**Background**

A rental firm lends construction kits to schools by the week. It wants a small mobile robot kit on four mecanum wheels, with a dot display on top and a camera at the front. Pupils build it, program it, drive it round a floor course and strip it again, so each kit is built about 40 times a year by hands that force screws and hold wheels.

**Goals**

- Drive at 0.4 m/s or more on a level floor with fresh cells.
- Carry 0.2 kg of added modules, also up a 1 in 10 ramp.
- Run for one hour on a level floor on one set of AA cells, at 6 V nominal and a mean draw of 6 W.
- Show two characters at once to pupils standing round it.
- Survive a wheel held still while its motor is switched on.

**Constraints**

- Volume: 3,000 kits a year.
- Built, it must fit a storage tray with 230 × 240 × 120 mm (width, length, height) of room.
- Mass with cells: 0.9 kg at most.
- Pupils have one cross-head screwdriver and one 5.5 mm spanner. Cells are changed without tools.
- The firm's modules bolt on with M3 screws at 10 mm pitch. Its sensors end in RJ11 (6P4C) plugs.
- The supply lead must fit no socket but its own.
- Use is indoors, on classroom floors.
- Works cost: €80 a kit at most, with tooling spread over three years. Processes and suppliers are open.

**Design reasoning**

## What the floor course asks of a wheel

Robot and modules weigh 0.87 + 0.2 = 1.07 kg, or 10.5 N. There is no suspension, so on an uneven floor two diagonal wheels may carry everything: 5.3 N each with the modules in the middle.

On the ramp the slope takes 1.05 N. I allow another 1.05 N for rolling, so each 80 mm wheel needs 2.1 / 4 × 0.040 = 0.021 N m. A speed of 0.4 m/s needs 95 rpm.

## Fitting it into the tray

| Question | Chosen | Rejected, and why |
|---|---|---|
| Camera | On the nose | Above the display: its top is at 92 mm, and a 39 mm camera makes 131, over the 120 limit |
| Cells | On the deck, under the display | Under the deck: 34 mm is free between the motors' ends and 42 mm between the frames; the case is 62 × 64 |
| Deck | 1.6 mm glass laminate | 1.5 mm steel: about 150 g more, which makes 1,020 g, over the 0.9 kg limit |
| Gear train | Folded back to the output axis | In a straight line: four 10 mm centres make the case 62 mm long instead of 42 and need three pins instead of one |
| Drive | Bought can motors in our own moulded gear case | Bought metal gearmotors: four a kit weigh on the cost aim |

The deck is 118 × 158 mm, with 3.2 mm holes every 10 mm for the modules. The gearmotors lie under its corners, back to back. The controller stands on 20 mm posts at the rear, the display on 30 mm posts in front of it.

## Keeping a wheel of rollers round

Each wheel has eight rollers at 45°, their axes 32 mm from the axle. With six, the barrel's ends would shrink to 40 − √(32² + 18.5²) = 3.0 mm radius, barely more than the spindle's 2.75 mm collar. With eight they are 5.4 mm.

The soft tread is moulded over a spindle whose seven discs key it. The spindle's 3 mm necks snap through 2.5 mm throats into nylon forks, and a slit under each eye lets it open. A worn roller comes out without opening the hub.

Diagonal wheels have one hand, neighbours the other. Each fork's foot has a square stem in a square hole that stands on a corner, so it fits slanted either way. One fork, hub and cap serve both hands, which saves tools.

## From 9,000 rpm to 110

On a level floor each motor draws about 0.175 A from 5.3 V. Winding, bridge and fuse have 8.2 ohm, which leaves 3.9 V, or about 9,000 rpm. The train's 81.7 to 1 makes that 110 rpm and 0.46 m/s.

Three stages would need 39-tooth wheels 20 mm across, and the cover has 17 mm inside. So there are four: 9:31, 10:30, 11:29 and 10:30, module 0.5.

| Per wheel | Needed or applied | Available |
|---|---|---|
| Torque on the ramp | 0.021 N m | 0.05 rated: 0.9 mN m × 81.7 × 70 % |
| Last mesh, wheel held | 0.12 / 0.0075 = 16 N, about 23 MPa at the root over 4 mm | acetal, about 60 MPa |
| Front bush, from weight | 5.3 × 55.6 / 18.5 = 16 N, 0.7 MPa | oiled bronze, about 10 MPa |
| Frame at its bend | about 40 MPa | soft steel, about 200 MPa |

The frame's figure takes the contact at a roller's outer end, 51 mm from the sheet, plus the 3 N side thrust of a held wheel at 51 mm height. Together they make about 420 N mm, on two fingers 7.7 mm wide and 2 mm thick.

The steel output shaft runs in two bushes, 18.5 mm from centre to centre. Its tail's tip takes inward thrust, its collar outward thrust.

A held motor draws 0.66 A. A resettable fuse against each can holds 0.5 A cold and trips at 0.55 A when 70 °C warm. A winding that warm draws about 5.4 / 9.6 = 0.56 A, too close to show a trip before the can passes 75 °C.

## Threads for forty builds a year

Frames and camera brackets have drawn, tapped collars with 2.8 mm of thread. The horn's screw runs in the steel shaft, and the wheel's screws in steel nuts. Tapping screws stay in factory-built units: gearmotors, hubs and camera.

## How the pieces are made

At 3,000 kits there are 12,000 of each moulded gearmotor piece and 96,000 rollers, which carries moulds and dies. The moulded housings have draft and thin walls. Hooks and pockets open along the mould's pull, and only the fork needs slides.

| Pieces | Material | Process |
|---|---|---|
| Deck; display, controller, driver and camera boards | FR4 | board house |
| Motor frame, camera bracket | steel DC01, nickel-plated | progressive die |
| Motor case and lid, hub and cap, battery tray and lid, light grid, camera front and back | ABS | injection moulding |
| Gear cover, roller fork | PA6 | injection moulding |
| Five gears, horn, roller spindle | acetal | injection moulding |
| Roller tread | TPE | overmoulding |
| Display cover | PC | injection moulding, pegs heat-staked |
| Output shaft | steel C10C | cold heading, tapping, grinding, plating |

Bought, among others: motors, fuses, bushes, pins, contacts, connectors, posts, screws and the lens module.

## Power, signals and leads

Four AA cells give 6 V. Motors take 0.7 A and electronics 0.3 A. At 1 A an alkaline cell gives about 1 Ah, so one hour at best. A step-up stage ahead of the 5 V regulator keeps the processor alive when the motors pull the cells down.

Two plug-in drivers each run two motors, at 1.2 A a channel against 0.66 A. Their strips lack the third pin and that socket hole is plugged, so they fit one way only. The battery has the only three-way plug of its family; the lamp socket and the camera's outlet are two-way. The display's leads have shrouded headers of 2 mm pitch at both ends, because the battery's plug could be pushed onto open three-pin ones.

Motor leads leave through a grommet with a cable tie inside, run under the deck and rise over its rear edge. The camera's lead also runs below. The battery leads lie in a loop under the controller, which lets the tray out.

The display has 15 × 7 dots at 5 mm. Two 5 × 7 characters with a gap need 11 columns.

## Building it, and changing cells

Gearmotors, rollers in their hubs, boards and camera come assembled. Pupils fit frames and gearmotors, brackets and camera, posts and controller, leads, display, wheels, then the battery.

To change cells, slide the lid forward over the camera, undo the thumb screw under the deck, tip the tray's front up and draw it out. The display stays on.

## Check against the brief

| Target | Verdict |
|---|---|
| 230 × 240 × 120 mm | met: about 206 × 210 × 100, over rollers, lens and leads |
| 0.9 kg | to be weighed; the pieces add up to about 845 g, and leads, chips and solder to about 25 g: 870 g, 30 g under the limit |
| 0.4 m/s | met by calculation: 0.46 on fresh cells |
| 0.2 kg up 1 in 10 | met by calculation: 0.021 of 0.05 N m, or 0.042 if only two wheels carry the robot |
| One hour, 6 V, 6 W | to be tested: 6 W at 6 V nominal is 1 A, at which 1 Ah gives one hour at best, with no margin. If it falls short, lithium AA cells or a lower draw must be chosen; about 25 minutes with all wheels at rated torque |
| Two characters | met: 11 of 15 columns; legibility in daylight to be tested |
| Held wheel | to be tested, with a fuse of lower trip current |
| Two tools | met: the posts have 5.5 mm flats for the spanner; 5 mm flats would be left to the fingers |
| Cells without tools | met; the thumb screw's head has about 12 mm free on each side, but leads pass there and must be pushed aside |
| 40 builds a year | to be tested; a hand that puts 25 N on one wheel stresses its 2 mm frame to about 124 MPa at the bend; the narrower section at its screw holes must still be worked out. In 1.5 mm sheet it would be 124 × (2 / 1.5)² = 220 MPa, where soft steel may bend |
| M3 at 10 mm | met: 3.2 mm holes at 10 mm in the deck |
| RJ11 | met for one sensor at a time: there is one jack; the firm must say whether it needs more |
| Supply plug | open: the plug, 8.5 × 4.4 mm, is too long for the display's shrouded headers (6.5 mm inside) and too wide for the camera's sockets (3.1 mm). But the motor headers' inner pins stand 5.46 mm apart and its two contacts 5 mm, which a hand may force: those headers must move apart or get shrouds |
| €80 | not costed; can motors in our own gear case and one hub for both hands serve it; quotes and tooling must be added up before release |
| Classroom floors | to be tested: the TPE treads' grip, and whether they leave marks |

Weak spots:

- The lens is the foremost point and meets a wall first. A guard ahead of it isn't in the model yet and must be added.
- The controller's posts are nylon, and the screws' locking patches wear. Both are spares for the firm, once tests show how many builds they last.
- A motor plug can go on turned round; that wheel then runs backward.
- Without encoders, distances drift as the cells run down.

design.py (build123d, millimetres) builds the pieces and their assembly, and ends with product, the parts list, where each made piece names the folder of its shop programs. Its other words: bodies: what moves as one, the first standing still; joins: how the copies of a body hold; joints: a tree, each at 0 in the pose drawn; couples: gears, screws, belts and cables; rolls: how it runs on the floor; cables: drawn only; order: each copy with the way it comes from, and how far; show: about six seconds of the product at work; along: threaded on before the wire is fixed; yearly: how many are made in a year; spec: the ratings, loads, sizes and flows of such a product; drives: what moves each axis; tools: tool points with their payload. Part 1 of 3:

FILE: design.py
"""School robot kit on four mecanum wheels, with a dot display and a camera. The nose points to -y."""

import functools
import math

from build123d import *


DRAFT = 0.6
SHUT_OFF = 3  # lean of openings where the halves of a mould meet
LATTICE = 5
M3_HOLE = 3.2
M3_CLEAR = 3.4
TAPPING_CLEAR = 2.4
TAPPING_PILOT = 1.7
NUT_AF = 5.5
BOARD_T = 1.6
PIN_PITCH = 2.54
PIN_SQUARE = 0.64

# Wheels. Corners are front left, front right, rear right, rear left, as signs of x and y.
CORNERS = {"front left": (1, -1), "front right": (-1, -1), "rear right": (-1, 1), "rear left": (1, 1)}
WHEEL_TURNS = (25, 19, 34, 7)
WHEEL_R = 40
HALF_TRACK = 84
HALF_BASE = 61
ROLLERS = 8
ROLLER_STEP = 360 / ROLLERS
ROLLER_SLANT = 45
ROLLER_ORBIT = 32

# Roller
TREAD_R = WHEEL_R - ROLLER_ORBIT
TREAD_END_R = 5.4
TREAD_HALF = 19.3
CORE_R = 2.2
CORE_RIB_R, CORE_RIB_T, CORE_RIB_PITCH = 4.5, 2, 4.8  # seven discs that key the tread
COLLAR_R = 2.75
COLLAR_END = 20.3
NECK_R = 1.5
HEAD_T = 1.1
END_PLAY = 0.4

# Fork; z is measured from the roller's axis
FORK_W = 7.5
FORK_T = 2
EAR_IN = COLLAR_END + END_PLAY / 2
EAR_OUT = EAR_IN + FORK_T
EAR_TOP = 3.2
EAR_EYE = 3.3
EAR_THROAT = 2.5
EAR_SLIT = (1, 4.4)
FORK_BEND = 2
FORK_DEPTH = (7.1, 9.2)  # at the ears and in the middle
FORK_SEAT = 11.4
FOOT_NECK = 4
FOOT_R, FOOT_T = 3, 1.6

# Horn and hub; an _X is a distance along the axle from the middle of the robot
HORN_X = 62
HORN_R, HORN_T = 14, 3.4
HORN_BOSS_R, HORN_BOSS_H = 5.5, 8.3
HORN_RECESS_R, HORN_RECESS = 5.7, 1.8  # room for the gear cover's bearing boss
HORN_SOCKET, HORN_GRIP = 5, 0.06  # depth of the hexagon, and how much tighter it is than the shaft's
BOLT_R = 10
NUT_POCKET = 2.2
HUB_X = HORN_X + HORN_T
HUB_H = HALF_TRACK - HUB_X
HUB_FLAT = ROLLER_ORBIT - FORK_SEAT - 0.1
HUB_HALF = 5
HUB_WALL = 1.4
HUB_BLEND = HUB_WALL / 2  # in the corners between its walls
HUB_RIM = 1.8
HUB_GAP = 0.3  # left between hub and cap, so that their screws clamp the forks
FOOT_Z = -FORK_SEAT - HUB_RIM - 0.2
HUB_BOSS_ORBIT, HUB_BOSS_D = 17.5, 6.6
HUB_BORE_D = 4.6
DRUM_R = 11.6
DRUM_TUBE_R = 3.2
DRUM_TUBE_H = 15.4
SPRING_WASHER_T = 0.7
CAP_RELIEF = 0.8
CAP_OPENING_R = 13.2
CAP_SCREW_SEAT = 1.9
SPIGOT_H = 1.5

# Gearmotor in a case like a hobby servo's; its x runs from the output shaft to the can motor, its z along the axle
CASE_L, CASE_W, CASE_R = 42, 20, 2.5
CASE_MID = 11
CASE_WALL = 1.2
CASE_BLEND = CASE_WALL / 2  # in the corners between its walls
LID_X, CASE_X, FLANGE_X = 18.4, 22.4, 47
LID_H, CASE_H = CASE_X - LID_X, FLANGE_X - CASE_X
LID_NOTCH = 1.3
LID_SEAT = 1  # under the screw heads; the motor's back rests on it
LEAD_HOLE_D, GROMMET_LIP = 5, 1.2
CASE_SCREW_IN = 2.7
CASE_SCREWS = [(CASE_MID + a * (CASE_L / 2 - CASE_SCREW_IN), b * (CASE_W / 2 - CASE_SCREW_IN)) for a in (-1, 1) for b in (-1, 1)]
COVER_L, COVER_W = CASE_L - 0.5, CASE_W - 0.5
COVER_H, COVER_LOW = 12.7, 7.2
COVER_RAMP = (13.5, 23)
COVER_BOSS_R, COVER_BOSS_H = 5.3, 16.4
FLANGE_L, FLANGE_T = 57, 2.5
FLANGE_HOLES = (50, 10)
MOTOR_D, MOTOR_FLATS, MOTOR_L = 20, 15, 25  # can motor of size 130
MOTOR_X = FLANGE_X - CASE_WALL
MOTOR_RIB_END = 2  # how far the motor's ribs stop short of the case's rim
MOTOR_BOSS_D, MOTOR_BOSS_H, MOTOR_END_D, MOTOR_END_H = 6, 1.6, 10, 2
MOTOR_SHAFT_D, MOTOR_SHAFT_L, MOTOR_SHAFT_FLAT = 2, 9.5, 0.4
MOTOR_TAG_AT = (9, 4, -22.5)
FUSE_D, FUSE_T, FUSE_PITCH, FUSE_LEG = 7.9, 3.1, 5.1, 8  # a resettable fuse that lies against the can

# Gear train: four stages, 81.7 to 1, greased. The first and third gear run on a pin, the second on the output shaft's tail
MODULE, PRESSURE_ANGLE, SHIFT, BACKLASH = 0.5, 20, 0.4, 0.1
STAGES = ((9, 31), (10, 30), (11, 29), (10, 30))  # teeth of pinion and wheel, from the motor on
ROOT_R = (0.12, 0.28)  # fillets between the teeth of pinions and of wheels
GEAR_CENTRES = MODULE * sum(STAGES[0]) / 2
MOTOR_AT = 2 * GEAR_CENTRES
PINION_W = 3
WHEEL_WS = (1.2, 1.3, 2, 4)  # each as wide as its load: 1, 2.5, 6.5 and 17 N at a stall
WHEEL_GAPS = (0.5, 0.8, 0.5)  # each 0.3 more than its two gears can float
GEAR_XS = [FLANGE_X + 0.6 + sum(WHEEL_WS[:k] + WHEEL_GAPS[:k]) for k in range(4)]
OUTPUT_X, OUTPUT_W = GEAR_XS[-1], WHEEL_WS[-1]
GEAR_FLOAT, GEAR_PLAY, END_RING = 0.15, 0.08, 0.2
GEAR_ENDS = (GEAR_XS[2], OUTPUT_X - GEAR_FLOAT, OUTPUT_X + OUTPUT_W + END_RING)
PIN_D, PIN_L, PIN_X = 2, 14, MOTOR_X
PIN_GRIP, PIN_BOSS_R = 0.03, 1.95
GATE_AT, GATE_POCKET_R, GATE_POCKET = 4.6, 1.3, 0.3  # keeps a gate's stub off the next gear

# Output shaft of steel, in two oiled bronze bushes 18.5 apart. Its tail's tip takes the wheel's inward thrust, its collar the outward
FRONT_BUSH, REAR_BUSH, BUSH_L = (6, 8), (3, 5), 4  # bore and outside
BUSH_PLAY, BUSH_GRIP = 0.04, 0.06
JOURNAL_D, TAIL_D = FRONT_BUSH[0] - BUSH_PLAY, REAR_BUSH[0] - BUSH_PLAY
SHAFT_X, FRONT_BUSH_X = 40, FLANGE_X + COVER_H - CASE_WALL
SHAFT_FLOAT = 0.3
TAIL_FILLET = 0.3
KNURL_D, KNURL_GRIP = 5, 0.08
THRUST_D, THRUST_T = 7.6, 0.8
THRUST_X = FRONT_BUSH_X - SHAFT_FLOAT - THRUST_T
KEY_AF, KEY_X = 5, HORN_X + HORN_RECESS - 0.2
SHAFT_END = HORN_X + HORN_RECESS + HORN_SOCKET
SHAFT_THREAD, SHAFT_DRILL = 6, 7.5
WELL_R = 3.7

# Motor frame and camera bracket
SHEET_T, BEND_R = 2, 1.2
COLLAR_H = 0.8  # makes 2.8 mm of thread with the sheet, where an M3 nut has 2.4
FRAME_L, FRAME_REACH, FRAME_DROP = 58, 17, 21
FINGER_W = 7.7
FRAME_HOLE_X = 35
FRAME_Y = HALF_BASE - CASE_MID
BRACKET_W, BRACKET_L, BRACKET_HOLE_Z = 7.5, 18.6, 8.5
BRACKET_AT = (15, -75)

# Deck
DECK_W, DECK_L, DECK_R = 118, 158, 2
DECK_Z = WHEEL_R + CASE_W / 2 + SHEET_T
DECK_TOP = DECK_Z + BOARD_T
DECK_HOLES = [(x, y) for x in range(-55, 56, 2 * LATTICE) for y in (*range(-75, 76, 2 * LATTICE), -40, 0, 40)]
DECK_SLOT = (14, 2)
DECK_SLOTS = [(a * 30, b * 40) for a in (-1, 1) for b in (-1, 1)]

# Battery case for four AA cells (IEC LR6, 14.5 x 50.5)
BATTERY_Y = -38.8
BATTERY_W, BATTERY_L, BATTERY_H = 61.8, 64, 18.6
BATTERY_WALL, BATTERY_CHAMFER = 1.4, 2.2
BATTERY_WINDOW = (55, 14)
CELL_D, CELL_L, CELL_PITCH = 14.3, 50.3, 14.6
TRAY_W, TRAY_FLOOR, TRAY_WALL, TRAY_H = 58.4, 2.4, 1.8, 16.9
BAY_L, END_WALL_W = 57, 56.8
CELL_Z = TRAY_FLOOR + CELL_D / 2
CELL_XS = [(k - 1.5) * CELL_PITCH for k in range(4)]
RAIL_Z, RAIL_TOP, RAIL_LIP = 2.2, 4.6, 1.2
HOOK_YS, HOOK_L, HOOK_REACH = (-6, 22), 8, 1
HOOK_H, DETENT = RAIL_Z - 0.15, 0.6
LEAD_IN = 0.8  # on the hooks' noses and under the rails' front ends
# To change the cells: slide the lid off, undo the thumb screw, tip the tray's front up and draw it out over the camera
THUMB_SCREW_Y, THUMB_SCREW_L = -40, 5
INSERT_D, INSERT_L = 4, 3
TRAY_PEGS, TRAY_PEG_D, TRAY_PEG_H = ((-25, -55), (25, -55)), 2.8, 1.4
TRAY_TILT = 9.5
PLATE_T, PLATE_W, PLATE_BUTTON = 0.4, 10.4, 0.9
PLATE_SLOT, PLATE_LIP, PLATE_LIP_T = 0.55, 0.8, 1.25
LANCE_W, LANCE_L, LANCE_PROUD = 2.4, 4.6, 0.6  # a sprung barb on each plate's back, which clicks into a pocket of the end wall
PLATE_H = 2 * (CELL_Z - TRAY_FLOOR)
SPRING_L = BAY_L - CELL_L - 2 * PLATE_T - PLATE_BUTTON

# Display
DISPLAY_Y = -35
DISPLAY_POST_H = 30
DISPLAY_POSTS = ((-45, -15), (45, -15))
DISPLAY_Z = DECK_TOP + DISPLAY_POST_H
DISPLAY_W, DISPLAY_L, DISPLAY_R = 98, 58, 4
DISPLAY_HOLES = sorted({(a * 45, y) for a in (-1, 1) for y in range(-25, 26, LATTICE)} | {(a * x, b * 25) for a in (-1, 1) for b in (-1, 1) for x in range(15, 45, LATTICE)})
DISPLAY_TABS, TAB_BITE = (-27, 27), 1  # where it was broken from its panel
DOTS = (15, 7)
SHADE_W, SHADE_L, SHADE_H, SHADE_WALL, SHADE_TOP = 81, 40.5, 7, 1.6, 1.3
SHADE_BLEND, SHADE_ROOM_R = SHADE_WALL / 2, 1  # under its top, and in its upright corners
SHADE_PEGS = [(a * 25, b * (SHADE_L - SHADE_WALL) / 2) for a in (-1, 1) for b in (-1, 1)]
PEG_D, PEG_HOLE, PEG_PROUD, PEG_HEAD_D = 1.4, 1.7, 2.8, 2.8
PEG_HEAD_H = PEG_PROUD * (PEG_D / PEG_HEAD_D) ** 2
GRID_CELL = 4
GRID_GATE_X = 12.5
DISPLAY_HEADER_XS, DISPLAY_HEADER_Y = (-4.5, 4.5), -13.5

# Controller and motor drivers; places are given on the deck's lattice
CONTROLLER_Y = 40
CONTROLLER_W, CONTROLLER_L, CONTROLLER_R = 57, 78, 3
CONTROLLER_POST_H = 20
CONTROLLER_POSTS = ((-25, 5), (25, 5), (-15, 75), (15, 75))
CONTROLLER_HOLES = sorted({*CONTROLLER_POSTS, *((-25, y) for y in range(10, 76, LATTICE)), *((25, y) for y in range(40, 76, LATTICE))})
CONTROLLER_Z = DECK_TOP + CONTROLLER_POST_H
CONTROLLER_TOP = CONTROLLER_Z + BOARD_T
LAMP_SOCKET_AT = (-15.3, 11.5)
BATTERY_SOCKET_AT = (15.5, 12.8)
CAMERA_SOCKET_AT = (10, 35.5)
SWITCH_AT, SWITCH_SIZE = (7, 13), 8
JACK_AT, JACK_SIZE = (17, 24.7), (15, 12.2, 13)
JACK_PEGS, JACK_PEG_HOLE = ((2.5, -5.08), (2.5, 5.08)), 3.25
SIGNAL_HEADERS = ((18, 47.5), (18, 42))
DRIVER_SIZE = 19
DRIVERS = ((-11, 60.5), (11, 60.5))
STRIP_PINS, STRIP_PITCH, STRIP_H, SOCKET_H = 7, 2, 1.5, 6.3
STRIP_KEY = 3  # this pin is left out and its hole is plugged, so a driver goes in neither turned round nor shifted
STRIP_YS = [((STRIP_PINS + 1) / 2 - pin) * STRIP_PITCH for pin in range(1, STRIP_PINS + 1) if pin != STRIP_KEY]
STRIPS = ((-8, 0), (8, 0))
DRIVER_Z = CONTROLLER_TOP + SOCKET_H + STRIP_H
MOTOR_HEADERS = ((-4, -0.5), (4, -0.5))
HEADER_H, HEADER_PIN, PLUG_L = 2.5, 6, 14

# Camera; its z runs forward from its back
CAMERA_BACK_Y = -89.8
CAMERA_Z = DECK_TOP + BRACKET_HOLE_Z - BRACKET_AT[0]
CAMERA_SIZE, CAMERA_ARM, CAMERA_CORNER = 38.6, 20.6, 1.5
CAMERA_SEAM, CAMERA_DEPTH, CAMERA_WALL = 7, 17, 1.4
CAMERA_EAR_T = 2.5
CAMERA_NOTCH, CAMERA_NOTCH_PITCH = 1.6, 6
CAMERA_BOARD_Z = 8.2
CAMERA_SCREWS = ((-14.7, 0), (14.7, 0))
CAMERA_BOSS_R, CAMERA_SCREW_SEAT = 2.2, 1.2
CHEEK_W, CHEEK_DEPTH, CHEEK_FROM = 10.6, 1.6, 5.8
BUTTON_AT, BUTTON_D = 9, 3.4
LENS_D, LENS_PROUD = 7.8, 2.5
TOP_SOCKET_X, TOP_SOCKET_W, TOP_SOCKET_L = 4.5, 7.4, 7
REAR_SOCKET_Y = -14.5
LENS_BASE, FLEX_W, FLEX_SOCKET_Y, FLEX_SOCKET_MOUTH = 8.5, 12.5, -10, 4.5

LOW = (Align.CENTER, Align.CENTER, Align.MIN)
HIGH = (Align.CENTER, Align.CENTER, Align.MAX)


def level(z):
    return Plane.XY.offset(z)


def edges_at(part, z):
    return part.edges().filter_by(Plane.XY).filter_by_position(Axis.Z, z - 0.01, z + 0.01)


def edges_between(part, low, high):
    """The edges that run from one height to the other."""
    return part.edges().filter_by(lambda edge: math.dist(sorted(((edge @ 0).Z, (edge @ 1).Z)), (low, high)) < 0.01)


def polar(r, angle):
    return r * math.cos(math.radians(angle)), r * math.sin(math.radians(angle))


# ---------------------------------------------------------------- chassis

def make_deck():
    with BuildPart() as deck:
        with BuildSketch():
            RectangleRounded(DECK_W, DECK_L, DECK_R)
            with Locations(*DECK_HOLES):
                Circle(M3_HOLE / 2, mode=Mode.SUBTRACT)
            with GridLocations(0, 2 * abs(THUMB_SCREW_Y), 1, 2):  # for the thumb screw, whichever way the deck lies
                Circle(M3_CLEAR / 2, mode=Mode.SUBTRACT)
            with Locations(*DECK_SLOTS):
                SlotOverall(*DECK_SLOT, rotation=90, mode=Mode.SUBTRACT)
        extrude(amount=BOARD_T)
    return deck.part


def bent_angle(along, up):
    """Section of a sheet bent square, its outer corner at the origin."""
    with BuildSketch() as section:
        Polygon((0, 0), (along, 0), (along, SHEET_T), (SHEET_T, SHEET_T), (SHEET_T, up), (0, up), align=None)
        fillet(section.vertices().sort_by_distance((SHEET_T, SHEET_T, 0))[0], BEND_R)
        fillet(section.vertices().sort_by_distance((0, 0, 0))[0], BEND_R + SHEET_T)
    return section.sketch


FRAME_FOOT_HOLES = [(FLANGE_X - FRAME_HOLE_X, b * FLANGE_HOLES[0] / 2) for b in (-1, 1)]
FRAME_FINGER_HOLES = [(a * FLANGE_HOLES[0] / 2, DECK_Z - WHEEL_R + b * FLANGE_HOLES[1] / 2) for a in (-1, 1) for b in (-1, 1)]
FRAME_RELIEF = BEND_R + SHEET_T + 1


def make_motor_frame():
    """An angle whose foot lies under the deck; the gearmotor sits between its two fingers."""
    section = bent_angle(FRAME_REACH, FRAME_DROP)
    with BuildPart() as frame:
        with BuildSketch(Plane.XZ):
            add(section)
        extrude(amount=FRAME_L / 2, both=True)
        with BuildSketch():
            RectangleRounded(2 * FRAME_RELIEF, FRAME_L - 2 * FINGER_W, 0.8)
        extrude(amount=FRAME_DROP, mode=Mode.SUBTRACT)
        fillet(frame.edges().filter_by(Axis.Z).group_by(Axis.X)[-1], 2)
        fillet(frame.edges().filter_by(Axis.X).group_by(Axis.Z)[-1], 1.5)
        for plane, holes in ((Plane.XY, FRAME_FOOT_HOLES), (Plane.YZ, FRAME_FINGER_HOLES)):
            with Locations(plane), Locations(*holes):
                Cylinder((3 + SHEET_T) / 2, SHEET_T + COLLAR_H, align=LOW)  # drawn collars, tapped M3
                Cylinder(1.5, SHEET_T + COLLAR_H, align=LOW, mode=Mode.SUBTRACT)
    return frame.part


def make_camera_bracket():
    height = BRACKET_HOLE_Z + BRACKET_W / 2
    section = bent_angle(BRACKET_L, height)
    with BuildPart() as bracket:
        with BuildSketch(Plane.XZ):
            add(section)
        extrude(amount=BRACKET_W / 2, both=True)
        fillet(bracket.edges().filter_by(Axis.Z).group_by(Axis.X)[-1], 3)
        fillet(bracket.edges().filter_by(Axis.X).group_by(Axis.Z)[-1], 3)
        with Locations((BRACKET_AT[1] - CAMERA_BACK_Y, 0)):
            Cylinder(M3_CLEAR / 2, SHEET_T, align=LOW, mode=Mode.SUBTRACT)
        with Locations(Plane.YZ), Locations((0, BRACKET_HOLE_Z)):
            Cylinder((3 + SHEET_T) / 2, SHEET_T + COLLAR_H, align=LOW)  # drawn collar, tapped M3
            Cylinder(1.5, SHEET_T + COLLAR_H, align=LOW, mode=Mode.SUBTRACT)
    return bracket.part


# ---------------------------------------------------------------- gearmotor

@functools.cache
def gear_outline(teeth, pinion=False):
    """Involute teeth with filleted roots, one of them on +x. Pinions are shifted out and wheels in by the same amount."""
    shift, blend = (SHIFT, ROOT_R[0]) if pinion else (-SHIFT, ROOT_R[1])
    pressure, pitch_r = math.radians(PRESSURE_ANGLE), MODULE * teeth / 2
    base_r, root_r = pitch_r * math.cos(pressure), pitch_r + MODULE * (shift - 1.25)
    tip_r = pitch_r + MODULE * (1 + shift - 0.1 * pinion)
    thickness = MODULE * (math.pi / 2 + 2 * shift * math.tan(pressure)) - BACKLASH / 2

    def half_angle(r):
        roll = math.acos(min(1, base_r / r))
        return math.degrees(thickness / (2 * pitch_r) + math.tan(pressure) - pressure - math.tan(roll) + roll)

    radii, foot, swing = (base_r, (base_r + tip_r) / 2, tip_r), half_angle(base_r), math.asin(blend / (root_r + blend))
    blend_r, toe = (root_r + blend) * math.cos(swing), foot + math.degrees(swing)
    with BuildSketch() as outline:
        with BuildLine():
            for k in range(teeth):
                at, step = 360 * k / teeth, 360 / teeth
                for side in (-1, 1):
                    RadiusArc(polar(root_r, at + side * toe), polar(blend_r, at + side * foot), -side * blend)
                    Line(polar(blend_r, at + side * foot), polar(base_r, at + side * foot))
                    ThreePointArc(*(polar(r, at + side * half_angle(r)) for r in radii))
                Line(polar(tip_r, at - half_angle(tip_r)), polar(tip_r, at + half_angle(tip_r)))
                Line(polar(root_r, at + toe), polar(root_r, at + step - toe))
        make_face()
    return outline.sketch


def flatted_shaft(less=0.0):
    with BuildSketch() as section:
        Circle((MOTOR_SHAFT_D - less) / 2)
        with Locations((MOTOR_SHAFT_D - MOTOR_SHAFT_FLAT - less / 2, 0)):
            Rectangle(MOTOR_SHAFT_D, MOTOR_SHAFT_D, mode=Mode.SUBTRACT)
    return section.sketch


def make_pinion():
    teeth, bore = gear_outline(STAGES[0][0], pinion=True), flatted_shaft(0.04)
    with BuildPart() as pinion:
        extrude(teeth, amount=PINION_W, dir=(0, 0, 1))
        extrude(bore, amount=PINION_W, dir=(0, 0, 1), mode=Mode.SUBTRACT)
        Cone(1.15, 0.9, 0.3, align=LOW, mode=Mode.SUBTRACT)
    return pinion.part


def wheel_with_pinion(k, axle_d):
    """The wheel of one stage with the pinion of the next, which ends in a plain ring to bear on."""
    teeth, height, bore_r = STAGES[k + 1][0], GEAR_ENDS[k] - GEAR_XS[k], (axle_d + GEAR_PLAY) / 2
    wheel, pinion = gear_outline(STAGES[k][1]), gear_outline(teeth, pinion=True)
    with BuildPart() as gear:
        extrude(wheel, amount=WHEEL_WS[k], dir=(0, 0, 1))
        extrude(pinion, amount=height - END_RING, dir=(0, 0, 1))
        Cylinder(MODULE * (teeth / 2 - 0.9), height, align=LOW)
        Cylinder(bore_r, height, align=LOW, mode=Mode.SUBTRACT)
        Cone(bore_r + 0.25, bore_r - 0.05, 0.3, align=LOW, mode=Mode.SUBTRACT)
        with Locations((GATE_AT, 0)):
            Cylinder(GATE_POCKET_R, GATE_POCKET, align=LOW, mode=Mode.SUBTRACT)
    return gear.part


def make_compound_gear():
    return wheel_with_pinion(0, PIN_D)


def make_second_gear():
    """Its bore is chamfered at the pinion's end, clear of the fillet and the unground root of the shaft's tail."""
    blank = wheel_with_pinion(1, TAIL_D)
    with BuildPart() as gear:
        add(blank)
        chamfer(gear.edges().group_by(Axis.Z)[-1].sort_by(SortBy.RADIUS)[0], TAIL_FILLET + 0.1)
    return gear.part


def make_wide_gear():
    return wheel_with_pinion(2, PIN_D)


def make_output_gear():
    """Pressed over the shaft's knurl until the collar lies in its recess."""
    wheel, bore_r, seat = gear_outline(STAGES[-1][1]), (KNURL_D - KNURL_GRIP) / 2, THRUST_X - OUTPUT_X
    with BuildPart() as gear:
        extrude(wheel, amount=OUTPUT_W, dir=(0, 0, 1))
        Cylinder(bore_r, OUTPUT_W, align=LOW, mode=Mode.SUBTRACT)
        with Locations((0, 0, seat)):
            Cylinder(THRUST_D / 2 + 0.15, OUTPUT_W, align=LOW, mode=Mode.SUBTRACT)
            Cone(bore_r - 0.05, bore_r + 0.35, 0.4, align=HIGH, mode=Mode.SUBTRACT)
        with Locations((GATE_AT, 0)):
            Cylinder(GATE_POCKET_R, GATE_POCKET, align=LOW, mode=Mode.SUBTRACT)
    return gear.part


def make_output_shaft():
    """From the tail's tip on: tail, knurl, collar, journal, and a hexagon that is tapped M3."""
    knurl, collar, key, end = (x - SHAFT_X for x in (OUTPUT_X, THRUST_X, KEY_X, SHAFT_END))
    tail_r, journal_r = TAIL_D / 2, JOURNAL_D / 2
    with BuildPart() as shaft:
        with BuildSketch(Plane.XZ) as profile:
            Polygon((0, 0), (tail_r - 0.4, 0), (tail_r, 0.4), (tail_r, knurl), (KNURL_D / 2 - 0.3, knurl), (KNURL_D / 2, knurl + 0.3), (KNURL_D / 2, collar), (THRUST_D / 2, collar),
                    (THRUST_D / 2, collar + THRUST_T), (journal_r, collar + THRUST_T), (journal_r, end - 0.6), (KEY_AF / 2 - 0.2, end), (0, end), align=None)
            fillet(profile.vertices().sort_by_distance((tail_r, knurl, 0))[0], TAIL_FILLET)
        revolve(axis=Axis.Z)
        with BuildSketch(level(key)):
            Circle(JOURNAL_D)
            RegularPolygon(KEY_AF / 2, 6, major_radius=False, mode=Mode.SUBTRACT)
        extrude(amount=end - key, mode=Mode.SUBTRACT)
        with Locations((0, 0, end)):
            Cylinder(1.5, SHAFT_THREAD, align=HIGH, mode=Mode.SUBTRACT)
            Cylinder(1.25, SHAFT_DRILL, align=HIGH, mode=Mode.SUBTRACT)
    return shaft.part


def bush(bore, outside):
    with BuildPart() as part:
        Cylinder(outside / 2, BUSH_L, align=LOW)
        chamfer(part.edges().filter_by(GeomType.CIRCLE), 0.3)
        Hole(bore / 2)
    return part.part


def make_front_bush():
    return bush(*FRONT_BUSH)


def make_rear_bush():
    return bush(*REAR_BUSH)


def case_outline(inset=0.0):
    with BuildSketch() as outline:
        with Locations((CASE_MID, 0)):
            RectangleRounded(CASE_L - 2 * inset, CASE_W - 2 * inset, max(CASE_R - inset, 0.8))
    return outline.sketch


def corner_blocks(r):
    """A block in each corner of the case, rounded about that corner's screw."""
    with BuildSketch() as blocks:
        for x, y in CASE_SCREWS:
            with Locations((x + math.copysign(5 - r, x - CASE_MID), y + math.copysign(5 - r, y))):
                RectangleRounded(10, 10, r)
    return blocks.sketch


def make_motor_case():
    """A sleeve round the can motor, closed by the deck that carries the gear pin and the well of the rear bush."""
    outside, room, under = case_outline(), case_outline(CASE_WALL), CASE_H - CASE_WALL
    floor, seat_r = SHAFT_X - CASE_X, (REAR_BUSH[1] - BUSH_GRIP) / 2
    with BuildPart() as case:
        extrude(outside, amount=CASE_H, taper=DRAFT)
        extrude(room, amount=under, taper=DRAFT, mode=Mode.SUBTRACT)
        with BuildSketch(level(under)):  # the well, tied to three walls
            Circle(WELL_R)
            Rectangle(1, CASE_W - CASE_WALL - 0.6)
            Rectangle(CASE_L / 2 - CASE_MID - CASE_WALL / 2 - 0.3, 1, align=(Align.MAX, Align.CENTER))
        extrude(amount=under - floor + CASE_WALL, dir=(0, 0, -1), taper=DRAFT)
        with BuildSketch(level(under)):  # ribs that hold the motor's flats
            with Locations((MOTOR_AT, 0)), GridLocations(8, MOTOR_FLATS + 1.9, 2, 2):
                Rectangle(1, 1.8)
        extrude(amount=under - MOTOR_RIB_END, dir=(0, 0, -1), taper=DRAFT)
        rib_roots = edges_between(case, MOTOR_RIB_END, under).filter_by(lambda edge: abs(edge.center().Y) > (MOTOR_FLATS + 1) / 2)
        fillet(edges_at(case, under) + edges_between(case, floor - CASE_WALL, under) + rib_roots, CASE_BLEND)
        with BuildSketch(level(CASE_H)):  # lugs that centre the gear cover
            inside_l, inside_w = COVER_L - 2 * CASE_WALL - 0.1, COVER_W - 2 * CASE_WALL - 0.1
            with Locations((CASE_MID, 0)):
                with GridLocations(inside_l - 1.2, 0, 2, 1):
                    Rectangle(1.2, 6)
                with GridLocations(23, inside_w - 1.2, 2, 2):
                    Rectangle(4, 1.2)
        extrude(amount=1.2, taper=5)
        with Locations((GEAR_CENTRES, 0, under)):  # seat of the pin, which stands on the motor
            Cylinder(PIN_BOSS_R, GEAR_XS[0] - PIN_X, align=LOW)
            Cylinder((PIN_D - PIN_GRIP) / 2, GEAR_XS[0] - PIN_X, align=LOW, mode=Mode.SUBTRACT)
        with BuildSketch(level(CASE_H)):  # seat of the second gear, open toward the first
            Circle(WELL_R)
            with Locations((1.4, 0)):
                Rectangle(WELL_R, 2 * WELL_R, align=(Align.MIN, Align.CENTER), mode=Mode.SUBTRACT)
        extrude(amount=GEAR_XS[1] - FLANGE_X)
        with BuildSketch(Plane.XZ):
            mouth = GEAR_XS[1] - CASE_X
            Polygon((0, floor), (seat_r, floor), (seat_r, floor + BUSH_L), (seat_r + 0.1, floor + BUSH_L + 0.5), (seat_r + 0.16, mouth), (0, mouth), align=None)
        revolve(axis=Axis.Z, mode=Mode.SUBTRACT)
        with Locations((0, 0, CASE_H)):
            with Locations((MOTOR_AT, 0)):
                Cylinder((MOTOR_BOSS_D + 0.1) / 2, CASE_WALL, align=HIGH, mode=Mode.SUBTRACT)
            with Locations(*CASE_SCREWS):
                Cylinder(TAPPING_CLEAR / 2, CASE_WALL + CASE_BLEND, align=HIGH, mode=Mode.SUBTRACT)
    return case.part


def make_motor_lid():
    outside, room, notches, pads = case_outline(), case_outline(1.4), corner_blocks(2.4), corner_blocks(3.5)
    with BuildPart() as lid:
        with BuildSketch(level(LID_H)):
            add(outside)
        extrude(amount=LID_H, dir=(0, 0, -1), taper=DRAFT)
        with BuildSketch(level(CASE_WALL)):
            add(room)
            add(pads, mode=Mode.SUBTRACT)
        extrude(amount=LID_H, mode=Mode.SUBTRACT)
        with BuildSketch(level(LID_NOTCH + LID_SEAT)):
            add(room)
        extrude(amount=LID_H, mode=Mode.SUBTRACT)
        extrude(notches, amount=LID_NOTCH, mode=Mode.SUBTRACT)
        with BuildSketch(level(CASE_WALL)):  # lugs that centre it in the case
            with GridLocations(0, CASE_W - 2 * CASE_WALL - 1.5, 1, 2), Locations((2, 0), (MOTOR_AT - 9, 0)):
                Rectangle(3, 1.4)
            with Locations((CASE_MID - CASE_L / 2 + CASE_WALL + 0.75, 0)):
                Rectangle(1.4, 4)
        extrude(amount=LID_H, taper=DRAFT)
        with Locations(*CASE_SCREWS):
            Cylinder(TAPPING_CLEAR / 2, LID_H, align=LOW, mode=Mode.SUBTRACT)
        Cylinder(LEAD_HOLE_D / 2, CASE_WALL, align=LOW, mode=Mode.SUBTRACT)
        with Locations((MOTOR_AT, 0)):  # seat of the motor's rear boss
            Cylinder((MOTOR_END_D + 0.2) / 2, CASE_WALL, align=LOW, mode=Mode.SUBTRACT)
    return lid.part


def cover_body(inset):
    """The gear cover's stepped block; with an inset, the room in it."""
    outline, bosses = case_outline((CASE_L - COVER_L) / 2 + inset), corner_blocks(2)
    start, end = (x - inset / 4 for x in COVER_RAMP)
    with BuildPart() as body:
        with BuildSketch():
            add(outline)
            if inset >= CASE_WALL:
                add(bosses, mode=Mode.SUBTRACT)
        extrude(amount=COVER_H - inset, taper=DRAFT)
        with BuildSketch(Plane.XZ):
            Polygon((start, COVER_H - inset), (end, COVER_LOW - inset), (CASE_L, COVER_LOW - inset), (CASE_L, COVER_H - inset), align=None)
        extrude(amount=CASE_W, both=True, mode=Mode.SUBTRACT)
    return body.part


# One socket holds the middle pin; the other lies round the motor's shaft and keeps the pinion in mesh
COVER_SOCKETS = ((GEAR_CENTRES, GEAR_ENDS[2] + GEAR_FLOAT - FLANGE_X, PIN_X + PIN_L + 0.2 - FLANGE_X, PIN_D + 0.03),
                 (MOTOR_AT, GEAR_XS[0] + PINION_W + 0.5 - FLANGE_X, MOTOR_X + MOTOR_SHAFT_L + 0.5 - FLANGE_X, MOTOR_SHAFT_D + 0.5))


def make_gear_cover():
    outside, room, ceiling = cover_body(0), cover_body(CASE_WALL), COVER_H - CASE_WALL
    with BuildPart() as cover:
        add(outside)
        with BuildSketch():
            with Locations((CASE_MID, 0)):
                RectangleRounded(FLANGE_L, COVER_W, 1.5)
                with GridLocations(*FLANGE_HOLES, 2, 2):
                    Circle(M3_CLEAR / 2, mode=Mode.SUBTRACT)
        extrude(amount=FLANGE_T)
        with BuildSketch(level(COVER_H)):
            Circle(COVER_BOSS_R)
        extrude(amount=COVER_BOSS_H - COVER_H, taper=2)
        add(room, mode=Mode.SUBTRACT)
        with Locations((0, 0, ceiling)):  # seat of the front bush, with a lip that stops it
            seat_r = (FRONT_BUSH[1] - BUSH_GRIP) / 2
            Cylinder(seat_r, BUSH_L, align=LOW, mode=Mode.SUBTRACT)
            Cone(seat_r + 0.25, seat_r - 0.05, 0.3, align=LOW, mode=Mode.SUBTRACT)
            Cylinder(JOURNAL_D / 2 + 0.3, COVER_BOSS_H, align=LOW, mode=Mode.SUBTRACT)
        for at, start, end, bore in COVER_SOCKETS:
            with Locations((at, 0, start)):
                Cylinder(PIN_BOSS_R, end - start + 0.9, align=LOW)
                Cylinder(bore / 2, end - start, align=LOW, mode=Mode.SUBTRACT)
        with Locations(*CASE_SCREWS):
            Cone(TAPPING_PILOT / 2 + 0.04, TAPPING_PILOT / 2 - 0.03, COVER_LOW - 1, align=LOW, mode=Mode.SUBTRACT)
    return cover.part


def make_motor_can():
    with BuildPart() as can:
        with BuildSketch():
            Circle(MOTOR_D / 2)
            Rectangle(MOTOR_D, MOTOR_FLATS, mode=Mode.INTERSECT)
        extrude(amount=-MOTOR_L)
        fillet(can.edges().group_by(Axis.Z)[-1], CASE_BLEND)
        Cylinder(MOTOR_BOSS_D / 2, MOTOR_BOSS_H, align=LOW)
        with Locations((0, 0, -MOTOR_L)):
            Cylinder(MOTOR_END_D / 2, MOTOR_END_H, align=HIGH)
        with Locations((MOTOR_TAG_AT[0] + 1 - MOTOR_AT, 0, MOTOR_TAG_AT[2])), GridLocations(0, 2 * MOTOR_TAG_AT[1], 1, 2):
            Box(4, 0.4, 2)
        with Locations((0, 0, -1.5)):
            Cylinder(6.6, 20, align=HIGH, mode=Mode.SUBTRACT)
        with Locations((0, 0, -MOTOR_L - 0.5)):
            Cylinder(MOTOR_SHAFT_D / 2 + 0.02, 30, align=LOW, mode=Mode.SUBTRACT)
    return can.part


def make_motor_rotor():
    end = flatted_shaft()
    with BuildPart() as rotor:
        with BuildSketch(level(-14)):
            Circle(6.3)
            with PolarLocations(5.5, 3):
                Rectangle(5, 1.5, mode=Mode.SUBTRACT)
        extrude(amount=9)
        with Locations((0, 0, -1.6)):
            Cylinder(2, 19.8, align=HIGH)
        with Locations((0, 0, -MOTOR_L - 0.2)):
            Cylinder(MOTOR_SHAFT_D / 2, MOTOR_L + 0.2 + MOTOR_BOSS_H, align=LOW)
        extrude(end, amount=MOTOR_SHAFT_L, dir=(0, 0, 1))
    return rotor.part


def make_capacitor():
    with BuildPart() as capacitor:
        Cylinder(2, 2)
        Cylinder(0.3, 2 * MOTOR_TAG_AT[1] - 0.4, rotation=(90, 0, 0))
        with Locations((1.5, 0)), GridLocations(0, 2 * MOTOR_TAG_AT[1] - 1, 1, 2):
            Box(3.6, 0.6, 0.6)
    return capacitor.part


def make_motor_fuse():
    """A disc with two legs: the long one ends at the origin, on the motor's tag, and the short one takes the red lead."""
    with BuildPart() as fuse:
        with Locations((0, -FUSE_PITCH / 2, FUSE_LEG)):
            Cylinder(FUSE_D / 2, FUSE_T, rotation=(0, 90, 0))
        fillet(fuse.edges().filter_by(GeomType.CIRCLE), 1)
        with Locations((0, 0, FUSE_LEG)):
            Cylinder(0.25, FUSE_LEG, align=HIGH)
            with Locations((0, -FUSE_PITCH)):
                Cylinder(0.25, FUSE_LEG - 1.5, align=HIGH)
    return fuse.part


def make_grommet():
    with BuildPart() as grommet:
        with Locations((0, 0, -GROMMET_LIP), (0, 0, CASE_WALL)):
            Cylinder(LEAD_HOLE_D / 2 + GROMMET_LIP, GROMMET_LIP, align=LOW)
        Cylinder(LEAD_HOLE_D / 2, CASE_WALL, align=LOW)
        fillet(grommet.edges().group_by(Axis.Z)[0] + grommet.edges().group_by(Axis.Z)[-1], 0.8)
        Hole(1.5)
    return grommet.part


def make_cable_tie():
    """Drawn tight round a motor's two leads just inside the grommet, so that a pull doesn't reach the tags."""
    with BuildPart() as tie:
        with BuildSketch():
            SlotOverall(4.5, 3.2, rotation=90)
            SlotOverall(2.5, 1.2, rotation=90, mode=Mode.SUBTRACT)
        extrude(amount=2.5)
        with Locations((-3, 0)):
            Box(3.6, 4.4, 4, align=LOW)
    return tie.part


def make_gear_pin():
    with BuildPart() as pin:
        Cylinder(PIN_D / 2, PIN_L, align=LOW)
        chamfer(pin.edges().filter_by(GeomType.CIRCLE), 0.2)
    return pin.part


# ---------------------------------------------------------------- wheel

WHEEL_BOLTS = [polar(BOLT_R, ROLLER_STEP / 2 + 90 * k) for k in range(4)]
CAP_SCREWS = [polar(HUB_BOSS_ORBIT, ROLLER_STEP / 2 + 90 * k) for k in range(4)]
CAP_SPIGOTS = [polar(HUB_BOSS_ORBIT, -ROLLER_STEP / 2 + 90 * k) for k in range(4)]


def make_horn():
    """Its hexagon socket is tight on the shaft; the screw draws the socket's floor onto the shaft's end."""
    with BuildPart() as horn:
        with BuildSketch():
            Circle(HORN_R)
        extrude(amount=HORN_T, taper=DRAFT)
        with BuildSketch(level(HORN_T)):
            Circle(HORN_BOSS_R)
        extrude(amount=HORN_BOSS_H - HORN_T)
        chamfer(horn.edges().group_by(Axis.Z)[-1], 0.4)
        Cylinder(HORN_RECESS_R, HORN_RECESS, align=LOW, mode=Mode.SUBTRACT)
        with BuildSketch(level(HORN_RECESS)):
            RegularPolygon((KEY_AF - HORN_GRIP) / 2, 6, major_radius=False)
        extrude(amount=HORN_SOCKET, mode=Mode.SUBTRACT)
        with Locations((0, 0, HORN_RECESS)):
            Cone(KEY_AF / 2 + 0.5, KEY_AF / 2 - 0.1, 0.5, align=LOW, mode=Mode.SUBTRACT)
        with BuildSketch():
            with PolarLocations(BOLT_R, ROLLERS, ROLLER_STEP / 2):
                RegularPolygon((NUT_AF + 0.1) / 2, 6, major_radius=False, rotation=30)
        extrude(amount=NUT_POCKET, mode=Mode.SUBTRACT)
        with PolarLocations(BOLT_R, ROLLERS, ROLLER_STEP / 2):
            Cylinder(M3_CLEAR / 2, HORN_T, align=LOW, mode=Mode.SUBTRACT)
        Cylinder(M3_HOLE / 2, HORN_BOSS_H, align=LOW, mode=Mode.SUBTRACT)
    return horn.part


def hub_outline(inset=0.0):
    with BuildSketch() as outline:
        RegularPolygon(HUB_FLAT - inset, ROLLERS, major_radius=False, rotation=ROLLER_STEP / 2)
        fillet(outline.vertices(), 3 - inset)
    return outline.sketch


def hub_room(rim):
    """The octagon inside the rim, less a boss in each corner."""
    with BuildSketch() as room:
        RegularPolygon(HUB_FLAT - rim, ROLLERS, major_radius=False, rotation=ROLLER_STEP / 2)
        with PolarLocations(HUB_BOSS_ORBIT + 5, ROLLERS, ROLLER_STEP / 2):
            SlotCenterToCenter(10, HUB_BOSS_D, mode=Mode.SUBTRACT)
    return room.sketch


def fork_seats():
    """Square holes that stand on a corner, half in the hub and half in its cap: a fork fits slanted either way."""
    with BuildPart() as seats:
        with PolarLocations(HUB_FLAT - HUB_RIM / 2, ROLLERS):
            Box(HUB_RIM + 1, FOOT_NECK, FOOT_NECK, rotation=(ROLLER_SLANT, 0, 0))
    return seats.part


def make_hub():
    """The inner half of the octagon that holds the forks, on a drum that reaches to the horn."""
    outline, room, seats = hub_outline(), hub_room(HUB_RIM), fork_seats()
    plate = HUB_H - HUB_HALF
    with BuildPart() as hub:
        with BuildSketch(level(HUB_H)):
            add(outline)
        extrude(amount=HUB_HALF, dir=(0, 0, -1), taper=DRAFT)
        with BuildSketch(level(HUB_H)):
            add(room)
        extrude(amount=HUB_HALF - HUB_WALL, dir=(0, 0, -1), taper=DRAFT, mode=Mode.SUBTRACT)
        boss_roots = edges_between(hub, plate + HUB_WALL, HUB_H).filter_by(lambda edge: edge.distance_to((0, 0, HUB_H)) > HUB_FLAT - HUB_RIM)
        fillet(edges_at(hub, plate + HUB_WALL) + boss_roots, HUB_BLEND)
        Cone(DRUM_R - 0.15, DRUM_R, plate, align=LOW)
        with Locations(*WHEEL_BOLTS):
            Cone(DRUM_TUBE_R - 0.15, DRUM_TUBE_R, plate, align=LOW)
        fillet(edges_at(hub, plate).filter_by(lambda edge: edge.distance_to((0, 0, plate)) < HUB_BOSS_ORBIT), HUB_BLEND)
        with Locations((0, 0, HUB_WALL)):
            Cone(DRUM_R - HUB_WALL - 0.15, DRUM_R - HUB_WALL, plate, align=LOW, mode=Mode.SUBTRACT)
            with Locations(*WHEEL_BOLTS):
                Cone(3, 2.85, DRUM_TUBE_H - HUB_WALL, align=LOW)
        fillet(edges_at(hub, HUB_WALL) + edges_between(hub, HUB_WALL, plate + HUB_WALL), HUB_BLEND)
        with Locations(*WHEEL_BOLTS):
            Cone(M3_CLEAR / 2 + 0.15, M3_CLEAR / 2, DRUM_TUBE_H, align=LOW, mode=Mode.SUBTRACT)
        Cylinder(HORN_BOSS_R + 0.08, HUB_WALL, align=LOW, mode=Mode.SUBTRACT)
        with Locations((0, 0, HUB_H)), Locations(*CAP_SPIGOTS):  # hollow spigots that centre the cap
            Cone(HUB_BORE_D / 2 - 0.06, HUB_BORE_D / 2 - 0.15, SPIGOT_H, align=LOW)
        with Locations((0, 0, plate)):
            with Locations(*CAP_SPIGOTS):
                Cone(TAPPING_CLEAR / 2 - 0.07, TAPPING_CLEAR / 2, HUB_HALF + SPIGOT_H, align=LOW, mode=Mode.SUBTRACT)
            with Locations(*CAP_SCREWS):
                Cylinder(TAPPING_PILOT / 2, HUB_HALF, align=LOW, mode=Mode.SUBTRACT)
        add(Pos(0, 0, HUB_H) * seats, mode=Mode.SUBTRACT)
    return hub.part


def make_hub_cap():
    outline, room, relief, seats = hub_outline(), hub_room(HUB_RIM), hub_room(1.3), fork_seats()
    top = HUB_HALF + CAP_RELIEF
    with BuildPart() as cap:
        with BuildSketch(level(HUB_GAP)):
            add(outline)
        extrude(amount=top - HUB_GAP, taper=DRAFT)
        extrude(room, amount=HUB_HALF - HUB_WALL, taper=DRAFT, mode=Mode.SUBTRACT)
        with BuildSketch(level(HUB_HALF)):
            add(relief)
        extrude(amount=CAP_RELIEF, mode=Mode.SUBTRACT)
        Cylinder(CAP_OPENING_R, top, align=LOW, mode=Mode.SUBTRACT)
        with Locations(*CAP_SCREWS):
            Cylinder(TAPPING_CLEAR / 2, top, align=LOW, mode=Mode.SUBTRACT)
        with Locations(*CAP_SPIGOTS):
            Cone(HUB_BORE_D / 2, HUB_BORE_D / 2 - 0.03, CAP_SCREW_SEAT, align=LOW, mode=Mode.SUBTRACT)
        with Locations((0, 0, CAP_SCREW_SEAT)), Locations(*CAP_SCREWS, *CAP_SPIGOTS):
            Cone(HUB_BORE_D / 2 - 0.03, HUB_BORE_D / 2 + 0.02, top - CAP_SCREW_SEAT, align=LOW, mode=Mode.SUBTRACT)
        add(seats, mode=Mode.SUBTRACT)
    return cap.part


def ear_notch():
    """The eye for a roller's neck, with a lead-in above it and a slit below that lets it open."""
    with BuildSketch() as notch:
        Circle(EAR_EYE / 2)
        Polygon((-EAR_THROAT / 2, 0), (EAR_THROAT / 2, 0), (EAR_THROAT / 2, 1.3), (2.4, EAR_TOP + 1), (-2.4, EAR_TOP + 1), (-EAR_THROAT / 2, 1.3), align=None)
        with Locations((0, -EAR_SLIT[1] / 2)):
            SlotOverall(EAR_SLIT[1], EAR_SLIT[0], rotation=90)
    return notch.sketch


def make_fork():
    notch, (shallow, deep) = ear_notch(), FORK_DEPTH
    with BuildPart() as fork:
        with BuildSketch(Plane.XZ) as strap:
            with BuildLine():
                ThreePointArc((-EAR_IN, -shallow), (0, -deep), (EAR_IN, -shallow))
                ThreePointArc((-EAR_OUT, -shallow - 1.6), (0, -deep - FORK_T), (EAR_OUT, -shallow - 1.6))
                for a in (-1, 1):
                    Polyline((a * EAR_IN, -shallow), (a * EAR_IN, EAR_TOP + 1), (a * EAR_OUT, EAR_TOP + 1), (a * EAR_OUT, -shallow - 1.6))
            make_face()
            fillet(strap.vertices().group_by(Axis.Y)[1], FORK_BEND)
            fillet(strap.vertices().group_by(Axis.Y)[0], FORK_BEND + FORK_T)
        extrude(amount=FORK_W / 2, both=True, taper=DRAFT)
        with BuildSketch(Plane.YZ):
            with Locations((0, EAR_TOP)):
                Rectangle(2 * FORK_W, FORK_W)
            with Locations((0, EAR_TOP - FORK_W / 2)):
                Circle(FORK_W / 2, mode=Mode.SUBTRACT)
            add(notch)
        extrude(amount=EAR_OUT + 1, both=True, mode=Mode.SUBTRACT)
        with Locations((0, 0, -FORK_SEAT)):  # seat and foot
            Box(10, FORK_W - 2, 1, align=LOW)
            Box(FOOT_NECK, FOOT_NECK, -FORK_SEAT - FOOT_Z, align=HIGH)
        with BuildSketch(level(FOOT_Z)):
            RegularPolygon(FOOT_R, 8, major_radius=False, rotation=22.5)
        extrude(amount=-FOOT_T)
    return fork.part


@functools.cache
def make_roller_spindle():
    head = EAR_OUT + END_PLAY / 2
    with BuildPart() as spindle:
        with BuildSketch(Plane.XZ):
            Polygon((0, 0), (CORE_R, 0), (CORE_R, TREAD_HALF - 0.8), (COLLAR_R, TREAD_HALF - 0.8), (COLLAR_R, COLLAR_END), (NECK_R, COLLAR_END), (NECK_R, head),
                    (COLLAR_R, head), (COLLAR_R, head + HEAD_T - 0.2), (COLLAR_R - 0.2, head + HEAD_T), (0, head + HEAD_T), align=None)
            for k in range(4):
                at, half = k * CORE_RIB_PITCH, CORE_RIB_T / 2
                with BuildSketch(Plane.XY) as rib:
                    Polygon((0, at - half - 0.2), (CORE_RIB_R, at - half), (CORE_RIB_R, at + half), (0, at + half + 0.2), align=None)
                    fillet(rib.vertices().group_by(Axis.X)[-1], 0.5)
            mirror(about=Plane.XZ)
        revolve(axis=Axis.Z)
    return spindle.part


def make_roller_tread():
    """A barrel whose outline keeps the wheel round."""
    spindle = make_roller_spindle()
    with BuildPart() as tread:
        with BuildSketch(Plane.XZ) as profile:
            with BuildLine():
                ThreePointArc((TREAD_END_R, 0.1 - TREAD_HALF), (TREAD_R, 0), (TREAD_END_R, TREAD_HALF - 0.1))
                Polyline((TREAD_END_R, TREAD_HALF - 0.1), (0, TREAD_HALF + 0.1), (0, -TREAD_HALF - 0.1), (TREAD_END_R, 0.1 - TREAD_HALF))
            make_face()
            fillet(profile.vertices().group_by(Axis.X)[-1], 0.6)
        revolve(axis=Axis.Z)
        add(spindle, mode=Mode.SUBTRACT)
    return tread.part


# ---------------------------------------------------------------- battery case

BRIDGES = ((-CELL_PITCH, -1), (0, 1), (CELL_PITCH, -1))  # x, and the end of the bay
TERMINALS = (CELL_XS[0], CELL_XS[-1])
PLATES = [*((x, end, PLATE_W + CELL_PITCH) for x, end in BRIDGES), *((x, 1, PLATE_W) for x in TERMINALS)]


TRAY_L = BAY_L + 2 * TRAY_WALL


def lance_pockets():  # open through the floor, which frees them from the mould
    roof = TRAY_FLOOR + LANCE_L + 0.3
    lean = roof * math.tan(math.radians(SHUT_OFF))
    with BuildPart() as pockets:
        for x, end, _ in PLATES:
            for z, inward, deep, wider in ((0, lean + 0.15, LANCE_PROUD + 0.2, 0.6 + 2 * lean), (roof, 0.15, LANCE_PROUD + 0.1, 0.6)):
                with BuildSketch(level(z)), Locations((x, end * (BAY_L + deep - inward) / 2)):
                    Rectangle(LANCE_W + wider, deep + inward)
            loft()
    return pockets.part


def rail_lead_ins():
    with BuildPart() as wedges:
        with BuildSketch(Plane.YZ.offset(TRAY_W / 2 - RAIL_LIP)), Locations((-TRAY_L / 2, RAIL_Z)):
            Polygon((0, 0), (2 * LEAD_IN, 0), (0, LEAD_IN), (-0.2, 0), align=None)
        extrude(amount=RAIL_LIP + 0.2)
        mirror(about=Plane.YZ)
    return wedges.part

def make_battery_tray():
    """A floor with a rail along each side for the lid, and two end walls with slots for the contacts."""
    openings = [lance_pockets(), rail_lead_ins()]
    with BuildPart() as tray:
        Box(TRAY_W - 2 * RAIL_LIP, TRAY_L, RAIL_Z, align=LOW)
        with Locations((0, 0, RAIL_Z)):
            Box(TRAY_W, TRAY_L, RAIL_TOP - RAIL_Z, align=LOW)
        chamfer(tray.edges().filter_by(Axis.Y).group_by(Axis.Z)[-1], 0.6)
        with Locations((0, 0, TRAY_FLOOR)):
            Box(TRAY_W - 4, BAY_L, RAIL_TOP, align=LOW, mode=Mode.SUBTRACT)
        with BuildSketch(level(TRAY_FLOOR)):
            with GridLocations(0, BAY_L + TRAY_WALL, 1, 2):
                Rectangle(END_WALL_W, TRAY_WALL)
        extrude(amount=TRAY_H - TRAY_FLOOR, taper=DRAFT)
        rim = tray.edges().group_by(Axis.Z)[-1]
        chamfer(rim.filter_by(Axis.Y) + rim.sort_by(Axis.Y)[:1], 0.9)
        with BuildSketch(level(TRAY_FLOOR)):  # ribs whose lips hold the contact plates by their edges
            with GridLocations(0, BAY_L - PLATE_SLOT - PLATE_LIP_T + 0.6, 1, 2):
                Rectangle(END_WALL_W - 0.1, PLATE_SLOT + PLATE_LIP_T + 0.6)
            for x, end, width in PLATES:
                with Locations((x, end * (BAY_L - PLATE_SLOT + 1) / 2)):
                    Rectangle(width + 0.2, PLATE_SLOT + 1, mode=Mode.SUBTRACT)
                    Rectangle(width - 2 * PLATE_LIP, 8, mode=Mode.SUBTRACT)
        extrude(amount=TRAY_H - TRAY_FLOOR - 4, taper=DRAFT)
        with BuildSketch(level(TRAY_FLOOR)):  # cradles between the cells
            with GridLocations(CELL_PITCH, 44, 3, 2):
                Rectangle(8, 1.4)
        extrude(amount=2.8)
        with Locations(*((x, 0, CELL_Z) for x in CELL_XS)):
            Cylinder(CELL_D / 2 + 0.15, BAY_L - 6, rotation=(90, 0, 0), mode=Mode.SUBTRACT)
        with BuildSketch(level(TRAY_H)):  # notches for the two leads
            with Locations(*((x, TRAY_L / 2) for x in TERMINALS)):
                Rectangle(2.6, 6)
        extrude(amount=5, dir=(0, 0, -1), taper=2, mode=Mode.SUBTRACT)
        with Locations((0, THUMB_SCREW_Y - BATTERY_Y)):  # boss of the insert, between two cells
            Cylinder(INSERT_D / 2 + 1.5, INSERT_L + 0.2, align=LOW)
            Cylinder(INSERT_D / 2, INSERT_L + 0.2, align=LOW, mode=Mode.SUBTRACT)
        with Locations(*((x, y - BATTERY_Y) for x, y in TRAY_PEGS)):  # pegs that stand in the deck's holes
            Cone(TRAY_PEG_D / 2 - 0.3, TRAY_PEG_D / 2, TRAY_PEG_H, align=HIGH)
        add(openings, mode=Mode.SUBTRACT)
    return tray.part


def battery_room():
    """The room in the lid: open at the back, and through a window at the front."""
    width, height = BATTERY_WINDOW
    with BuildPart() as room:
        with BuildSketch():
            with Locations((0, 2 * BATTERY_WALL)):
                Rectangle(BATTERY_W - 2 * BATTERY_WALL, BATTERY_L + 2 * BATTERY_WALL)
        extrude(amount=BATTERY_H - BATTERY_WALL, taper=DRAFT)
        chamfer(room.edges().group_by(Axis.Z)[-1].sort_by(Axis.Y)[:3], 1.2)
        with BuildSketch(Plane.XZ.offset(BATTERY_L / 2 - 3)) as window:
            Polygon((-width / 2, 0), (width / 2, 0), (width / 2 - 0.8, height), (0.8 - width / 2, height), align=None)
            fillet(window.vertices().group_by(Axis.Y)[-1], 1.5)
        extrude(amount=4)
    return room.part


def hook_slots():  # over the lid's hooks, which frees them from the mould
    lean = (BATTERY_H - HOOK_H) * math.tan(math.radians(SHUT_OFF))
    with BuildPart() as slots:
        for y in HOOK_YS:
            for z, inward, outward in ((HOOK_H, 0.2, 0.4), (BATTERY_H, 0.2 + lean, 0.6)):
                with BuildSketch(level(z)), Locations((TRAY_W / 2 + outward, y)):
                    Rectangle(outward + HOOK_REACH + inward, HOOK_L + 2 * inward, align=(Align.MAX, Align.CENTER))
            loft()
            with BuildSketch(Plane.YZ.offset(TRAY_W / 2 + 0.4)), Locations((y + HOOK_L / 2, HOOK_H)):
                Polygon((-2 * LEAD_IN, 0), (0.14, -LEAD_IN - 0.07), (0.2, 0), align=None)
            extrude(amount=HOOK_REACH + 0.6, dir=(-1, 0, 0))
        mirror(about=Plane.YZ)
    return slots.part


LID_REAR = Plane((0, BATTERY_L / 2, 0), z_dir=(0, *polar(1, SHUT_OFF)))


def make_battery_lid():
    """Slides on from the front: its hooks run under the tray's rails, and a detent clicks behind the front wall."""
    room, slots, ceiling = battery_room(), hook_slots(), BATTERY_H - BATTERY_WALL
    with BuildPart() as lid:
        with BuildSketch():
            Rectangle(BATTERY_W, BATTERY_L)
        extrude(amount=BATTERY_H, taper=DRAFT)
        chamfer(lid.edges().group_by(Axis.Z)[-1].sort_by(Axis.Y)[:3], BATTERY_CHAMFER)
        fillet(lid.edges().filter_by(lambda e: e.length > 10 and abs(e.tangent_at().Z) > 0.9).group_by(Axis.Y)[0], 0.8)
        split(bisect_by=LID_REAR, keep=Keep.BOTTOM)
        add(room, mode=Mode.SUBTRACT)
        add(slots, mode=Mode.SUBTRACT)
        with BuildSketch(*(Plane.YZ.offset(a * (TRAY_W / 2 + 0.4 - HOOK_REACH / 2)) for a in (-1, 1))):  # hooks
            with Locations(*((y + HOOK_L / 2, 0) for y in HOOK_YS)):
                Polygon((-HOOK_L, 0), (0, 0), (0, HOOK_H - LEAD_IN), (-2 * LEAD_IN, HOOK_H), (-HOOK_L, HOOK_H), align=None)
        extrude(amount=HOOK_REACH / 2 + 0.4, both=True)
        with BuildSketch(Plane.YZ):  # detent
            wall = -BAY_L / 2
            Polygon((wall - 0.4, ceiling), (wall + 0.9, TRAY_H - DETENT), (wall + 1.5, TRAY_H - DETENT), (wall + 3.7, ceiling), align=None)
        extrude(amount=1.8, both=True)
    return lid.part


def make_cell():
    with BuildPart() as cell:
        Cylinder(CELL_D / 2, CELL_L - 1.2, align=LOW)
        chamfer(cell.edges().filter_by(GeomType.CIRCLE), 0.4)
        Cylinder(2.55, CELL_L, align=LOW)
    return cell.part


def contact(poles):
    """A bought contact plate on z = 0, with a barb behind it, a cone spring for each "-" and a button for each "+"."""
    with BuildPart() as plate:
        Box(PLATE_W + (len(poles) - 1) * CELL_PITCH, PLATE_H, PLATE_T, align=LOW)
        with BuildSketch(Plane.YZ), Locations((0.2 - PLATE_H / 2, 0)):
            Polygon((0, 0), (LANCE_L, -LANCE_PROUD), (LANCE_L, 0), align=None)
        extrude(amount=LANCE_W / 2, both=True)
        for k, pole in enumerate(poles):
            with Locations(((k - (len(poles) - 1) / 2) * CELL_PITCH, 0, PLATE_T)):
                if pole == "+":
                    Cone(3, 2.2, PLATE_BUTTON, align=LOW)
                else:
                    Cone(4, 2.5, SPRING_L, align=LOW)
                    Cone(3.4, 1.9, SPRING_L, align=LOW, mode=Mode.SUBTRACT)
    return plate.part


def make_cell_bridge():
    return contact("+-")


def make_middle_bridge():
    return contact("-+")


def make_plus_contact():
    return contact("+")


def make_minus_contact():
    return contact("-")


# ---------------------------------------------------------------- display and boards

def make_display_board():
    with BuildPart() as board:
        with BuildSketch():
            RectangleRounded(DISPLAY_W, DISPLAY_L, DISPLAY_R)
            with Locations(*DISPLAY_HOLES):
                Circle(M3_HOLE / 2, mode=Mode.SUBTRACT)
            with Locations(*SHADE_PEGS):
                Circle(PEG_HOLE / 2, mode=Mode.SUBTRACT)
            with Locations(*((x, -DISPLAY_L / 2) for x in DISPLAY_TABS)), GridLocations(1.5 * TAB_BITE, 0, 3, 1):
                Circle(TAB_BITE / 2, mode=Mode.SUBTRACT)
        extrude(amount=BOARD_T)
    return board.part


def make_display_cover(staked=True):
    """Its four pegs pass through the board and are heat-staked to heads."""
    with BuildPart() as cover:
        with BuildSketch():
            RectangleRounded(SHADE_W, SHADE_L, 2.2)
        extrude(amount=SHADE_H, taper=1)
        fillet(cover.edges().group_by(Axis.Z)[-1], 0.6)
        with BuildSketch():
            RectangleRounded(SHADE_W - 2 * SHADE_WALL, SHADE_L - 2 * SHADE_WALL, SHADE_ROOM_R)
        extrude(amount=SHADE_H - SHADE_TOP, taper=1, mode=Mode.SUBTRACT)
        fillet(edges_at(cover, SHADE_H - SHADE_TOP), SHADE_BLEND)
        with BuildSketch():  # room for the stub of the light grid's gate
            with Locations((GRID_GATE_X, SHADE_L / 2 - SHADE_WALL - 0.55)):
                Rectangle(6, 2)
        extrude(amount=2, taper=2, mode=Mode.SUBTRACT)
        with Locations(*SHADE_PEGS):
            Cylinder(PEG_D / 2, BOARD_T, align=HIGH)
            with Locations((0, 0, -BOARD_T)):
                Cylinder((PEG_HEAD_D if staked else PEG_D) / 2, PEG_HEAD_H if staked else PEG_PROUD, align=HIGH)
    return cover.part
